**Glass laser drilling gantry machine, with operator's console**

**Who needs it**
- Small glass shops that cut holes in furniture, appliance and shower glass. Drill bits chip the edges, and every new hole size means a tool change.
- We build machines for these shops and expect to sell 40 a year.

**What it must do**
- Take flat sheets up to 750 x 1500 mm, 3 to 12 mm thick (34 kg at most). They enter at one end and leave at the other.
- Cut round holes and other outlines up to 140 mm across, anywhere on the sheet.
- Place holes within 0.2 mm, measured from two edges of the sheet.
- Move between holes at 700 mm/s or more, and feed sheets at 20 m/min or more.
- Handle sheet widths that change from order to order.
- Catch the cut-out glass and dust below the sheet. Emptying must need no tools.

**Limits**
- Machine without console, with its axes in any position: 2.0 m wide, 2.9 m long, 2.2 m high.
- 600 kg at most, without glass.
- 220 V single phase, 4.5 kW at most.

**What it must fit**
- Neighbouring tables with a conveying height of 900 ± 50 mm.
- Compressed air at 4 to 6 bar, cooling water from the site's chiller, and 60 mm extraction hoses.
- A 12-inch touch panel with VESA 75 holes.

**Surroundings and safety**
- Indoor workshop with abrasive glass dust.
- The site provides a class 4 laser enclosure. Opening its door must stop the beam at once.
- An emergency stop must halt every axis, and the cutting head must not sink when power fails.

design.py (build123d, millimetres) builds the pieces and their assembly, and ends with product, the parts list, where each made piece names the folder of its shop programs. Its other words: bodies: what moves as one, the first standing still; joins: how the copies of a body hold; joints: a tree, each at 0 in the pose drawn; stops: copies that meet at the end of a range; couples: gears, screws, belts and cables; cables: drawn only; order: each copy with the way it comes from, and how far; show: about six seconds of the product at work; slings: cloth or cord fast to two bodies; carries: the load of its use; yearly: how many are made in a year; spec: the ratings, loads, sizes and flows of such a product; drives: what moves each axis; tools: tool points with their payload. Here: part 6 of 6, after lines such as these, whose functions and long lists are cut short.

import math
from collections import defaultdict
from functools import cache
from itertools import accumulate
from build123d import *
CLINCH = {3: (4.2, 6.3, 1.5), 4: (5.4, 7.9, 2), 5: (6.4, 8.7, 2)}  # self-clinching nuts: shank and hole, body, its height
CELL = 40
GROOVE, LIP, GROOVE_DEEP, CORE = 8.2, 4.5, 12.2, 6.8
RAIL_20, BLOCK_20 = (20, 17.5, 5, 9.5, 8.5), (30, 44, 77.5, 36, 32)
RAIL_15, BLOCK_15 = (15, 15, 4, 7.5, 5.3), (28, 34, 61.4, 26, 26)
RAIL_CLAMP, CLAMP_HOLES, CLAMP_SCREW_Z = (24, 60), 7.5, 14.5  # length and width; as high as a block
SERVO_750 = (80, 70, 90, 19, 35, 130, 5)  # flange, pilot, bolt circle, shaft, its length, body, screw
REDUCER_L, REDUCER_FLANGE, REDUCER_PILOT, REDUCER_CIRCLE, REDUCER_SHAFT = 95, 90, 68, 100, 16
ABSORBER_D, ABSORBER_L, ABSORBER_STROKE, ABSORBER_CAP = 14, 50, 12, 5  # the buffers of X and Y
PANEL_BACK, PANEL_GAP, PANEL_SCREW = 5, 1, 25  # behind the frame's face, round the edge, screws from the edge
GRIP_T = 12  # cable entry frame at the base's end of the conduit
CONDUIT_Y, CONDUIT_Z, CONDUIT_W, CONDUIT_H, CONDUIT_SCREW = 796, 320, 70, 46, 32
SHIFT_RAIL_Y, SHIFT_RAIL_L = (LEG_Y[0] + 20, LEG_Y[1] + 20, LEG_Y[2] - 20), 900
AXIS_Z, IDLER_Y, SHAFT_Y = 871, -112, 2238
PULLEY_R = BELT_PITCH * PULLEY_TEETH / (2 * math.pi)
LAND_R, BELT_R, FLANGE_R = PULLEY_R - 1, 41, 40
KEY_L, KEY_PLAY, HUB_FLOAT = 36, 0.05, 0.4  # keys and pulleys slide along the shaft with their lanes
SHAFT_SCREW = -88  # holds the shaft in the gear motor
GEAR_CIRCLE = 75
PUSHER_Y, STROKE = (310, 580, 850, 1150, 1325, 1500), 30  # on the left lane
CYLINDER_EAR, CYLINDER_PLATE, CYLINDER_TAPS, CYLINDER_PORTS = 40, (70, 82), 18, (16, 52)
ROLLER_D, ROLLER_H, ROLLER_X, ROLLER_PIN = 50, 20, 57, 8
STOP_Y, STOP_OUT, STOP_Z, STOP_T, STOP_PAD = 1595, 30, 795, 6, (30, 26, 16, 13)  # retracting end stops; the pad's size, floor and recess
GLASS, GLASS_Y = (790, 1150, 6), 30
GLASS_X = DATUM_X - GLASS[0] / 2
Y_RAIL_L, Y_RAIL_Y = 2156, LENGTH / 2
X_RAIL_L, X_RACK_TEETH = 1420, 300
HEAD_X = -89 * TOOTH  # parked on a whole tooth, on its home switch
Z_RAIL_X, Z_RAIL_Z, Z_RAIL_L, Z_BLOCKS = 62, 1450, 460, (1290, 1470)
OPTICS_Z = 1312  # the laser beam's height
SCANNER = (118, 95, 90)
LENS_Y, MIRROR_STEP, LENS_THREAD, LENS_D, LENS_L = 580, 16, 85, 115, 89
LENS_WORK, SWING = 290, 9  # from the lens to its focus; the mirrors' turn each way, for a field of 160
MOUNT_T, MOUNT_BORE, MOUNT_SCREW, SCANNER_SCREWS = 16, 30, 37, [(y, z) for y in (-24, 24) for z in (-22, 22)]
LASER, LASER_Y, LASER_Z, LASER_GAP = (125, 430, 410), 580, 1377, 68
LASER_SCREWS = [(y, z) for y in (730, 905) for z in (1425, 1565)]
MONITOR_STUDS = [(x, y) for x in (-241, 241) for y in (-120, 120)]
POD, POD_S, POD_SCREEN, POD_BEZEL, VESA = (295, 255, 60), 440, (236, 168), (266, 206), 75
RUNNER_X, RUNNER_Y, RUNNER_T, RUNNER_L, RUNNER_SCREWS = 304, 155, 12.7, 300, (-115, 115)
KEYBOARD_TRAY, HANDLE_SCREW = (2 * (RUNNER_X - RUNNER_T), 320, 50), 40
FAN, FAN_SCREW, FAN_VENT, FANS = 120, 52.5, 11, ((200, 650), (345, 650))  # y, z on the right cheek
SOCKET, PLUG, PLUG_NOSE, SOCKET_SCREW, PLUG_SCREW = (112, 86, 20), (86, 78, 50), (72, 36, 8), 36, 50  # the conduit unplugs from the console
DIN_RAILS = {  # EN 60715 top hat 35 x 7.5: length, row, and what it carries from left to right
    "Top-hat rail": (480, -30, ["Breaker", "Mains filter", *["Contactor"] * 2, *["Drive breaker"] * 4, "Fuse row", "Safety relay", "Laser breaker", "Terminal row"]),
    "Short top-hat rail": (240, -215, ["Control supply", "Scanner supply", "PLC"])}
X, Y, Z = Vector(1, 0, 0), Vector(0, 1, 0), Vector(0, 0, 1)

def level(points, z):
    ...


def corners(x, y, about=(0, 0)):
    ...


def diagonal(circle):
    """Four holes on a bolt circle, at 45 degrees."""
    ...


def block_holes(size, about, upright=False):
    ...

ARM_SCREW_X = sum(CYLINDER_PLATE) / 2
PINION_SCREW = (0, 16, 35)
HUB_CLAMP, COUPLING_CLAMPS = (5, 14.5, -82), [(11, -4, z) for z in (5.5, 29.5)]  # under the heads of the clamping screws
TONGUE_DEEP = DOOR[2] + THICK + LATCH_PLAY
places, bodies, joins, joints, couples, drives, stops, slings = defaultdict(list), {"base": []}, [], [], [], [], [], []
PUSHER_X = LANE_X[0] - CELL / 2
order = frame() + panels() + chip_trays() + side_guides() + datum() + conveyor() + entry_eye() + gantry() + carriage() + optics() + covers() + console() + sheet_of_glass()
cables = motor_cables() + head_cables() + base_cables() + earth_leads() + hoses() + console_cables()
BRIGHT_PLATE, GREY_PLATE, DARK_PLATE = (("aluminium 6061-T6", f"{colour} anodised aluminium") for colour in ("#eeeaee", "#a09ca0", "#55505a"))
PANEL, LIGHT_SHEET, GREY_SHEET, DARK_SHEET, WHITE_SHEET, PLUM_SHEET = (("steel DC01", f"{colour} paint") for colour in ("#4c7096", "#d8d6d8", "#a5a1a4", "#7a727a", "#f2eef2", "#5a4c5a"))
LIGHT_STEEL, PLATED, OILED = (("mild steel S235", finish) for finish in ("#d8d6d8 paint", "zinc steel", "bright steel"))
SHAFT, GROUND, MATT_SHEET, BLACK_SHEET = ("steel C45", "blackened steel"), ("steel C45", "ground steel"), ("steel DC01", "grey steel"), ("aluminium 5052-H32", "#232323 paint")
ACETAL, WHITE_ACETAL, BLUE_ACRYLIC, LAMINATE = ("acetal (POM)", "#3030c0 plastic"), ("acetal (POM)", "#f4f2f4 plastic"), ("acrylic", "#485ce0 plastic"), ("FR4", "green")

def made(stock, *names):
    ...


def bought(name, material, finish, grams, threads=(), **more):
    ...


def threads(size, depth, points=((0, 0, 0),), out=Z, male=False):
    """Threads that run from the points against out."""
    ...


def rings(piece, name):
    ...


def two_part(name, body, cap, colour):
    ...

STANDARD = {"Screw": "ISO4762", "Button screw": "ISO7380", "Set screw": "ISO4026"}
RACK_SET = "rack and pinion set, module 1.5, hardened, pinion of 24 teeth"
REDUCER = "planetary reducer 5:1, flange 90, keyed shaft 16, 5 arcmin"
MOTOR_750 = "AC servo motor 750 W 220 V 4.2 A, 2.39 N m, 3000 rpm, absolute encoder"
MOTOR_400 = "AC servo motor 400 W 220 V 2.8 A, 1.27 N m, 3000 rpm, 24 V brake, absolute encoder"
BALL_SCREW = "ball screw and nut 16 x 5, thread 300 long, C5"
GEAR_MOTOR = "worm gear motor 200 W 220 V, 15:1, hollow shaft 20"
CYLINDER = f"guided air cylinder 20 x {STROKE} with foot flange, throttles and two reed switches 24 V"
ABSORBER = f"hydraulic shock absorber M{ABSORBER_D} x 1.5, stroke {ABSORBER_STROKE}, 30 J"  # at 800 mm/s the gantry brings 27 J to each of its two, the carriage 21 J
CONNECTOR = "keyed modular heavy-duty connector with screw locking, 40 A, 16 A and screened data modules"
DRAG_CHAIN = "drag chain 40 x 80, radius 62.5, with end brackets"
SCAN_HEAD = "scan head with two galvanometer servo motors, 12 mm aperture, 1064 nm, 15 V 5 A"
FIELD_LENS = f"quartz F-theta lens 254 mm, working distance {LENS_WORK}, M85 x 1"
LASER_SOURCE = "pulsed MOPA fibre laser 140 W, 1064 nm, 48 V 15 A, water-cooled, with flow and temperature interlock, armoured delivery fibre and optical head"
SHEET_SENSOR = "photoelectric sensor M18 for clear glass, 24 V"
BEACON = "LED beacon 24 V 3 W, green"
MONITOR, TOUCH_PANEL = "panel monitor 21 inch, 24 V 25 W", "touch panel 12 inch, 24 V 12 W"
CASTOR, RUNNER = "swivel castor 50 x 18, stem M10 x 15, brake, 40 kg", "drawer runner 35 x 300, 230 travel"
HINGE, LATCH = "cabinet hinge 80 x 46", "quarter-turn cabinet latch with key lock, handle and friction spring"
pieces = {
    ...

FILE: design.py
    **made(LIGHT_SHEET, "Y trough", "X trough", "Near eye bracket", "Far eye bracket", "Station eye bracket", "Entry eye bracket"),
    **made(LIGHT_STEEL, "Stop bracket"),
    **made(MATT_SHEET, "Hopper front", "Hopper back", "Hopper cheek", "Chip tray", "Duct spigot"),
    **made(GREY_PLATE, "Idler plate", "Head plate left", "Head plate right", "Upright right", "Upright left", "Upright web", "Upright cap", "Carriage column",
           "Carriage saddle", "Carriage gusset", "Slide plate"),
    **made(BRIGHT_PLATE, "Gear plate", "Pusher arm", "Idler", "Idler spacer", "Drive plate", "Laser spacer", "Motor plate", "Fixed housing", "Floating housing",
           "Bearing cap", "Nut housing", "Optics plate", "Scanner mount", "Beam tube", "Cable guide", "Datum spacer"),
    **made(DARK_PLATE, "X stop"),
    **made(SHAFT, "Idler axle", "Bearing spacer", "Stop post"),
    **made(GROUND, "Drive shaft"),
    **made(ACETAL, "Pusher roller", "Stop pad"),
    **made(WHITE_ACETAL, "Datum strip"),

    **made(GREY_SHEET, "Nose wall", "Nose outer cheek", "Nose inner cheek", "Hood wall", "Hood cheek", "Door", "Idler guard"),
    **made(DARK_SHEET, "End cover wall", "End cover cheek"),
    **made(BLUE_ACRYLIC, "Cover insert"),
    **made(BLACK_SHEET, "Fascia"),
    **made(WHITE_SHEET, "Console front", "Console rear", "Console cheek left", "Console cheek right", "Console floor", "Hatch", "Pod shell", "Pod foot", "Pod back",
           "Runner channel", "Keyboard tray", "Backplate"),
    **made(PLUM_SHEET, "Drawer front"),
    **made(LAMINATE, "Interface board"),
    **{name: {"bought": f"{STANDARD[name.rpartition(' ')[0]]} {name.rpartition(' ')[2]}"} for name in places if name.rpartition(" ")[0] in STANDARD},
    **{f"Nut M{size}": {"bought": f"ISO4032 M{size}"} for size in (4, 16)},
    **{f"Lock nut M{size}": {"bought": f"ISO7040 M{size}"} for size in (5, 6, 10)},
    **{f"Washer M{size}": {"bought": f"ISO7089 M{size}"} for size in (6, 8)},
    "Thick washer M8": bought("hardened clamping washer DIN 6340 M8, 23 x 4", "steel", "blackened steel", 11),
    **{f"Toothed washer M{size}": bought(f"toothed lock washer DIN 6798 A M{size}", "spring steel", "zinc steel", grams) for size, grams in ((5, 0.3), (6, 0.35))},
    "Bearing nut": bought("bearing lock nut M12 x 1 for ball screws, with locking screw", "steel", "blackened steel", 13, threads(12, 8, out=-Z)),
    "Dowel": {"bought": "ISO2338 6x20"},
    **rings("Shaft bearing", "BEARING 6804"), **rings("Idler bearing", "BEARING 6002"), **rings("Floating bearing", "BEARING 6000"),
    **{f"Fixed bearing {ring} ring": bought("angular contact ball bearing 7001, 12 x 28 x 8", "bearing steel", "ground steel", grams) for ring, grams in (("outer", 16), ("inner", 5))},
    "Circlip": bought("shaft circlip DIN 471 10 x 1", "spring steel", "blackened steel", 0.3, flexible=True),
    "Key": bought(f"parallel key DIN 6885 B 6 x 6 x {KEY_L}", "steel", "bright steel", 10),
    "Shoulder screw": bought("shoulder screw ISO 7379 8 x 16, M6", "steel", "bright steel", 14, threads(6, 11, male=True)),
    "Switch nut": bought("lock nut M12 x 1 for sensors", "brass", "nickel", 4, threads(12, 4, out=-Z)),
    "Sensor nut": bought("lock nut M18 x 1 for sensors", "brass", "nickel", 8, threads(18, 4, out=-Z)),
    "Ring nut M22": bought("panel nut M22 x 1", "brass", "nickel", 10, threads(22, 5, out=-Z)),
    "Earth lug": bought("ring terminal M6 for the earth wire", "copper", "tin", 3),
    "Earth stud": bought("flanged weld stud M6 x 12 for earthing", "mild steel", "copper", 3, threads(6, 11, [(0, 0, 12)], male=True)),
    **{f"Clinch nut M{size}": {"bought": f"CLINCH M{size}"} for size in CLINCH},
    "Cord grip": bought("split cable entry frame with 21 cord grips", "PA6", "black plastic", 65, threads(4, GRIP_T, [(0, y, GRIP_T) for y in (-CONDUIT_SCREW, CONDUIT_SCREW)])),
    "Conduit socket": bought(f"{CONNECTOR}: bulkhead socket", "aluminium", "grey paint", 380, threads(4, 10, [(x, 0, SOCKET[2]) for x in (-PLUG_SCREW, PLUG_SCREW)])),
    "Conduit plug": bought(f"{CONNECTOR}: plug with hood and cord grips", "aluminium", "grey paint", 620, threads(4, 14, [(0, y, PLUG[2]) for y in (-CONDUIT_SCREW, CONDUIT_SCREW)])),
    "Fibre clip": bought("cable clip for 6 mm, screw M4", "PA6", "black plastic", 3),
    "Hose grommet": bought("rubber grommet 20 for sheet 1.5", "rubber", "black rubber", 1.3), "Cable grommet": bought("rubber grommet 20 for sheet 6", "rubber", "black rubber", 2.2),
    "Slot grommet": bought("oblong rubber grommet 82 x 40", "rubber", "black rubber", 6), "Duct grommet": bought("rubber grommet 70", "rubber", "black rubber", 5),
    "Gear grommet": bought("oblong rubber grommet 76 x 40", "rubber", "black rubber", 6),
    "Standoff": bought("hexagon standoff M3 x 10, male and female", "brass", "nickel", 2, threads(3, 6, male=True) + threads(3, 7, [(0, 0, 10)])),
    "Slot nut M6": bought("T-slot nut for groove 8, M6", "mild steel", "zinc steel", 12, threads(6, 7.6, [(0, 0, 1.2)])),
    "Panel block": bought("clamping panel block for groove 8, M5", "zinc die-cast", "aluminium", 45, threads(5, 12, [(0, CELL / 2 - PANEL_BACK, PANEL_SCREW + PANEL_GAP)], Y) + threads(5, LIP + 4)),
    "Corner bracket": bought("die-cast corner bracket 80 x 80 for groove 8", "aluminium", "#ece8ec paint", 380),
    "Small corner bracket": bought("die-cast corner bracket 40 x 40 for groove 8", "aluminium", "#ece8ec paint", 55),
    "Rail bellows": bought("flameproof bellows of aluminised glass cloth for profile rail 20, 70 x 38, 40 to 400 long", "fabric", "grey plastic", 90),
    "Levelling foot": bought("levelling foot M16 x 75, base 76, 800 kg", "steel", "brass", 620, threads(16, 75, [(0, 0, 100)], male=True)),
    **{piece: bought(f"profile rail {size[0]}, {length} long", "bearing steel", "ground steel", round(length * per_mm))
       for piece, size, length, per_mm in (("Lane rail", RAIL_20, SHIFT_RAIL_L, 2.21), ("Y rail", RAIL_20, Y_RAIL_L, 2.21), ("X rail", RAIL_20, X_RAIL_L, 2.21), ("Z rail", RAIL_15, Z_RAIL_L, 1.45))},
    "Guide block 20": bought("sealed ball carriage for profile rail 20, 17.8 kN", "bearing steel", "ground steel", 300, threads(5, 7, level(block_holes(BLOCK_20, (0, 0)), BLOCK_20[0]))),
    "Guide block 15": bought("sealed ball carriage for profile rail 15, 11.4 kN", "bearing steel", "ground steel", 180, threads(4, 6, level(block_holes(BLOCK_15, (0, 0)), BLOCK_15[0]))),
    "Rail clamp": bought("manual clamp for profile rail 20, 1200 N", "steel", "nickel", 230,
                         threads(5, 7, level(corners(CLAMP_HOLES, CLAMP_HOLES), BLOCK_20[0])) + threads(6, 15, [(0, -RAIL_CLAMP[1] / 2, CLAMP_SCREW_Z)], -Y)),
    "Y rack": bought(RACK_SET, "steel", "bright steel", 4900), "X rack": bought(RACK_SET, "steel", "bright steel", 3900),
    "Pinion": bought(RACK_SET, "steel", "bright steel", 170, threads(5, 5.7, [PINION_SCREW], Y)),
    "Reducer case": bought(REDUCER, "aluminium", "aluminium", 1700, threads(6, 12, level(diagonal(REDUCER_CIRCLE), 0)) + threads(5, 14, level(diagonal(SERVO_750[2]), -REDUCER_L), -Z)),
    "Reducer output": bought(REDUCER, "steel", "bright steel", 550), "Reducer input": bought(REDUCER, "steel", "bright steel", 320, threads(5, 14, [(-0.5, *HUB_CLAMP[1:])], X)),
    "Servo 750 stator": bought(MOTOR_750, "aluminium", "black paint", 1800), "Servo 750 rotor": bought(MOTOR_750, "steel", "bright steel", 800),
    "Servo 400 stator": bought(MOTOR_400, "aluminium", "black paint", 1250), "Servo 400 rotor": bought(MOTOR_400, "steel", "bright steel", 400),
    "Ball screw": bought(BALL_SCREW, "bearing steel", "blackened steel", 480, threads(12, 14, [(0, 0, 36)], male=True)),
    "Ball nut": bought(BALL_SCREW, "bearing steel", "grey steel", 220),
    "Coupling": bought("bellows clamp coupling 10 / 14, 4 N m", "aluminium", "aluminium", 50, threads(4, 9, [(x, 0.5, z) for x, _, z in COUPLING_CLAMPS], -Y)),
    **{piece: bought(ABSORBER, "steel", "blackened steel", 60, threads(ABSORBER_D, ABSORBER_L, male=True)) for piece in ("Y buffer", "X buffer")},
    "Buffer nut": bought("lock nut M14 x 1.5 for shock absorbers", "steel", "blackened steel", 5, threads(ABSORBER_D, 6, out=-Z)),
    "Z buffer": bought("rubber stop buffer 15 x 15, stud M4", "rubber", "black rubber", 5, threads(4, 10, male=True)),
    "Z ring buffer": bought("rubber buffer ring 17 x 36 x 10", "rubber", "black rubber", 9),
    "End switch": bought("inductive proximity switch M12, flush, 4 mm on all metals, 24 V", "brass", "nickel", 30, threads(12, 55, out=-Z, male=True)),
    "Sheet sensor": bought(SHEET_SENSOR, "PBT", "black plastic", 35, threads(18, 55, out=-Z, male=True)), "Sheet sensor lens": bought(SHEET_SENSOR, "PC", "#f0a050 plastic", 3),
    "Base sensor hub": bought("IO-Link sensor hub, 12 ports of two inputs, 24 V", "PBT", "black plastic", 110), "Carriage sensor hub": bought("sensor distributor, 6 ports, 24 V", "PBT", "black plastic", 45),
    "X chain": bought(DRAG_CHAIN, "PA6", "black plastic", 680), "Y chain": bought(DRAG_CHAIN, "PA6", "black plastic", 1200),
    "Chain end": bought(DRAG_CHAIN, "PA6", "black plastic", 20),
    "Conduit": bought("ribbed cable conduit 70 x 46 with end flanges", "PA6", "black plastic", 1150),
    "Belt": bought("timing belt T10, 25 wide, 4940 long, with steel cords and pin lock", "rubber", "#f0e030 rubber", 750, flexible=True),
    "Pulley": bought("timing pulley T10, 24 teeth, bore 20, keyway", "aluminium", "aluminium", 360),
    "Insert tape": bought("double-sided acrylic foam tape 48 x 0.5, 504 long", "foam", "grey plastic", 9),
    "Wear strip": bought("clip-in belt slide strip for groove 8", "HDPE", "white plastic", 460),
    "Gear motor case": bought(GEAR_MOTOR, "aluminium", "#38383c paint", 5600, threads(6, 12, level(diagonal(GEAR_CIRCLE), 0))), "Gear motor output": bought(GEAR_MOTOR, "steel", "bright steel", 740, threads(5, 6, [(0, -16, SHAFT_SCREW)], -Y)),
    "Cylinder body": bought(CYLINDER, "aluminium", "#eeeaee anodised aluminium", 310),
    "Cylinder rod": bought(CYLINDER, "steel", "chrome", 200, threads(5, 11, [(x, 16, ARM_SCREW_X) for x in (-CYLINDER_TAPS, CYLINDER_TAPS)], Y) + threads(6, 11, [(0, 0, CYLINDER_PLATE[1])])),
    "Valve manifold": bought("manifold with two 5/2 solenoid valves, 24 V 3 W", "aluminium", "aluminium", 620),
    "Air filter": bought("air filter regulator with shut-off valve, gauge and pressure switch, 4 to 6 bar", "aluminium", "grey plastic", 380),
    "Laser source": bought(LASER_SOURCE, "aluminium", "#3c64ff paint", 17000, threads(8, 13, [(0, y - LASER_Y, z - LASER_Z) for y, z in LASER_SCREWS], X)),
    "Laser front": bought(LASER_SOURCE, "aluminium", "#e2d6e0 paint", 550), "Fibre boot": bought(LASER_SOURCE, "PA6", "#f0e860 plastic", 50),
    "Optical head": bought(LASER_SOURCE, "aluminium", "#3c3cdc paint", 4800), "Optical head flange": bought(LASER_SOURCE, "aluminium", "#e6e6e6 paint", 290), "Optical head ear": bought(LASER_SOURCE, "aluminium", "#f0f0f0 paint", 55),
    "Scan head": bought(SCAN_HEAD, "aluminium", "#b4d4e6 paint", 1750, threads(5, 12, [(SCANNER[0] / 2, MIRROR_STEP + y, z) for y, z in SCANNER_SCREWS], X) + threads(85, 10, [(0, 0, -SCANNER[2] / 2)], -Z)),
    "Galvo stator": bought(SCAN_HEAD, "steel", "blackened steel", 70), "First mirror": bought(SCAN_HEAD, "steel", "chrome", 8), "Second mirror": bought(SCAN_HEAD, "steel", "chrome", 9),
    "Field lens": bought(FIELD_LENS, "aluminium", "black paint", 750, threads(85, 8, out=-Z, male=True)), "Field lens glass": bought(FIELD_LENS, "glass", "clear", 170),
    "Beacon base": bought(BEACON, "ABS", "white plastic", 80, threads(22, 14, male=True)), "Beacon dome": bought(BEACON, "PC", "#40c038 plastic", 60),
    "Monitor": bought(MONITOR, "steel", "#232323 paint", 3600, threads(4, 10, level(MONITOR_STUDS, 0), male=True)), "Monitor display": bought(MONITOR, "glass", "#dce6ec plastic", 850),
    "Touch panel": bought(TOUCH_PANEL, "ABS", "#38343a plastic", 1200, threads(4, 10, level(corners(VESA / 2, VESA / 2), -POD[2]), -Z)), "Touch panel display": bought(TOUCH_PANEL, "glass", "#dce6ec plastic", 290),
    **two_part("emergency stop 22 mm, 38 mm head, 2 NC, 24 V", "Emergency stop", "Emergency stop head", "#e8507c"),
    **two_part("mushroom button 22 mm, 1 NC, 24 V", "Stop button", "Stop button head", "#e8507c"),
    **two_part("lit button 22 mm, green, 1 NO, 24 V", "Start button", "Start button cap", "#30b838"),
    **two_part("lit button 22 mm, blue, 1 NO, 24 V", "Push button", "Push button cap", "#2860c0"),
    "Buzzer": bought("panel buzzer 22 mm, 24 V", "ABS", "#606060 plastic", 20, threads(22, 18, male=True)),
    "USB socket": bought("panel USB socket 22 mm", "stainless steel", "chrome", 25, threads(22, 18, male=True)),
    "Interlock socket": bought("panel socket 22 mm, 4 poles, 24 V, for a guard's door switch", "brass", "nickel", 30, threads(22, 18, male=True)),
    "Isolator": bought("main switch 400 V 25 A with earth terminal, for a 22 mm hole", "PA6", "grey plastic", 200, threads(22, 10, [(0, 0, 10)], male=True)),
    "Isolator knob": bought("lockable handle 60 x 60 for the main switch", "PA6", "red plastic", 50, threads(22, 11, out=-Z)),
    "Mains gland": bought("cable gland M20 x 1.5 for 10 to 14 mm cable", "PA6", "black plastic", 12, threads(20, 9, male=True)),
    "Gland nut": bought("lock nut M20 x 1.5 for cable glands", "PA6", "black plastic", 2, threads(20, 5, out=-Z)),
    "Fan": bought("fan 120 x 38, 24 V 5 W", "PBT", "black plastic", 250, threads(4, 12, level(corners(FAN_SCREW, FAN_SCREW), 0), -Z)),
    "Castor head": bought(CASTOR, "steel", "#8a5a40 paint", 37, threads(10, 15, out=-Z, male=True)),
    "Castor fork": bought(CASTOR, "steel", "#8a5a40 paint", 72), "Castor wheel": bought(CASTOR, "PA6", "#f4f0e0 plastic", 32),
    "Runner": bought(RUNNER, "steel", "zinc steel", 160), "Runner inner rail": bought(RUNNER, "steel", "zinc steel", 140, threads(4, RUNNER_T - 5, [(-RUNNER_T, 0, z) for z in RUNNER_SCREWS], -X)),
    "Drawer handle": bought("bow handle, holes 80 apart", "ABS", "white plastic", 20, threads(4, 10, [(x, 0, 0) for x in (-HANDLE_SCREW, HANDLE_SCREW)], -Z)),
    "Hinge": bought(HINGE, "zinc die-cast", "#404040 paint", 70), "Hinge door leaf": bought(HINGE, "zinc die-cast", "#404040 paint", 50),
    "Latch": bought(LATCH, "zinc die-cast", "#c8c8c8 paint", 85, threads(22, 18, male=True)), "Latch tongue": bought("latch tongue 41 mm", "steel", "zinc steel", 20),
    "Latch handle": bought(LATCH, "zinc die-cast", "white paint", 80, threads(5, 8, [(0, 0, -TONGUE_DEEP)], -Z)),
    "Servo drive": bought("servo drive 750 W 220 V, 5.5 A, 17 A peak, fieldbus, safe torque off, quick stop input, braking resistor and dynamic brake", "ABS", "#2c4c9c plastic", 1100),
    "Inverter": bought("frequency inverter 400 W 220 V 2.5 A, safe torque off", "ABS", "black plastic", 900),
    "Computer": bought("fanless industrial computer with motion and scanner card, 24 V 40 W", "aluminium", "black paint", 1400),
    "Laser supply": bought("enclosed power supply 48 V 1000 W", "aluminium", "aluminium", 1300),
    **{piece: bought(f"top-hat rail EN 60715 35 x 7.5, {length} long", "steel", "zinc steel", round(0.35 * length)) for piece, (length, *_) in DIN_RAILS.items()},
    "Wire duct": bought("slotted wiring duct 40 x 60", "PVC", "grey plastic", 140),
    **{piece: bought(name, "PC", "#d0d0cc plastic", grams) for piece, name, grams in (
        ("Breaker", "circuit breaker C25 with residual current trip 30 mA type B, two poles", 420), ("Fuse row", "four fuse terminals 5 x 20, 250 V, 2 to 6.3 A", 70),
        ("Drive breaker", "circuit breaker C10, one pole and neutral, with comb busbar", 120), ("Laser breaker", "circuit breaker 20 A for 60 V DC, two poles", 240),
        ("Mains filter", "mains filter 250 V 25 A", 450), ("Contactor", "contactor 25 A with mirror contact, coil 24 V", 380),
        ("Safety relay", "two-channel safety relay 24 V with monitored reset, instant and 0.2 s delayed contacts", 320), ("Control supply", "rail power supply 24 V 240 W", 900), ("Scanner supply", "rail power supply +-15 V 150 W", 600),
        ("PLC", "PLC 24 V, 24 inputs, 16 outputs, IO-Link master, Ethernet", 420), ("Terminal row", "row of 12 two-level spring terminals with earth terminals", 130))},
    "Glass sheet": bought("float glass 790 x 1150 x 6", "glass", "#48f868 plastic", 13600, prop=True),
}

FEED = STOP_Y - STOP_PAD[0] / 2 - GLASS_Y - GLASS[1]  # until the sheet meets the end stops
PUSH = GLASS_X - GLASS[0] / 2 - PUSHER_X + STROKE + ROLLER_X - ROLLER_D / 2  # until the rollers hold it against the datum strip, with 5 of their stroke to spare
CREEP = 60  # the belts slip on under it meanwhile, which keeps it on the end stops and lets it slide sideways
LENS_Z = OPTICS_Z - SCANNER[2] / 2 - LENS_L
ON_TOP = AXIS_Z + BELT_R + GLASS[2] + LENS_WORK - LENS_Z  # Z with the focus on the sheet's top
UNDERNEATH = ON_TOP - GLASS[2] / 1.5  # and on its underside, through glass of index 1.5


def belts(mm, slip=0):
    return {"feed": mm, "conveyor": math.degrees((mm + slip) / PULLEY_R)}


def cylinders(kind, mm):
    return {item["name"]: mm for item in joints if item["name"].startswith(kind)}


product = {
    "name": "Glass laser drilling gantry machine",
    "yearly": 40,
    "pieces": pieces,
    "bodies": bodies,
    "joins": joins,
    "joints": joints,
    "stops": stops,
    "couples": couples,
    "drives": drives,
    "slings": slings,
    "tools": [{"on": "Field lens-1", "at": [HEAD_X, LENS_Y, LENS_Z], "payload_kg": 2}],  # estimated, for a camera and a suction nozzle beside the optics
    "cables": cables,
    "order": order,
    "show": [
        {"move": {**belts(FEED), **cylinders("end stop", STROKE), "Z": 110}, "seconds": 1.4},
        {"move": {**cylinders("pusher", PUSH), **belts(FEED, CREEP), "X": 280, "Y": -50, "Z": UNDERNEATH}, "seconds": 1},
        {"move": {"mirror X": 8, "mirror Y": -8, "Z": ON_TOP}, "seconds": 0.4},
        {"move": {"X": 630, "Y": 890, "Z": UNDERNEATH}, "seconds": 1.4},
        {"move": {"mirror X": -8, "mirror Y": 8, "Z": ON_TOP}, "seconds": 0.4},
        {"move": {**cylinders("pusher", 0), **cylinders("end stop", 0), "X": 850, "Y": 420, "Z": 130, "mirror X": 0, "mirror Y": 0}, "seconds": 1},
        {"move": {**belts(FEED + 350, CREEP), "X": 420, "Y": 0}, "seconds": 1},
    ],
    "carries": [{"on": ["Glass sheet-1"], "newtons": 200}],  # with this sheet's own weight, the 34 kg of the largest
    "spec": {
        "grams": 520000,
        "volts": 220,
        "watts": 4500,
        "mates": [["Pod back-1", "VESA 75"]],
    },
}
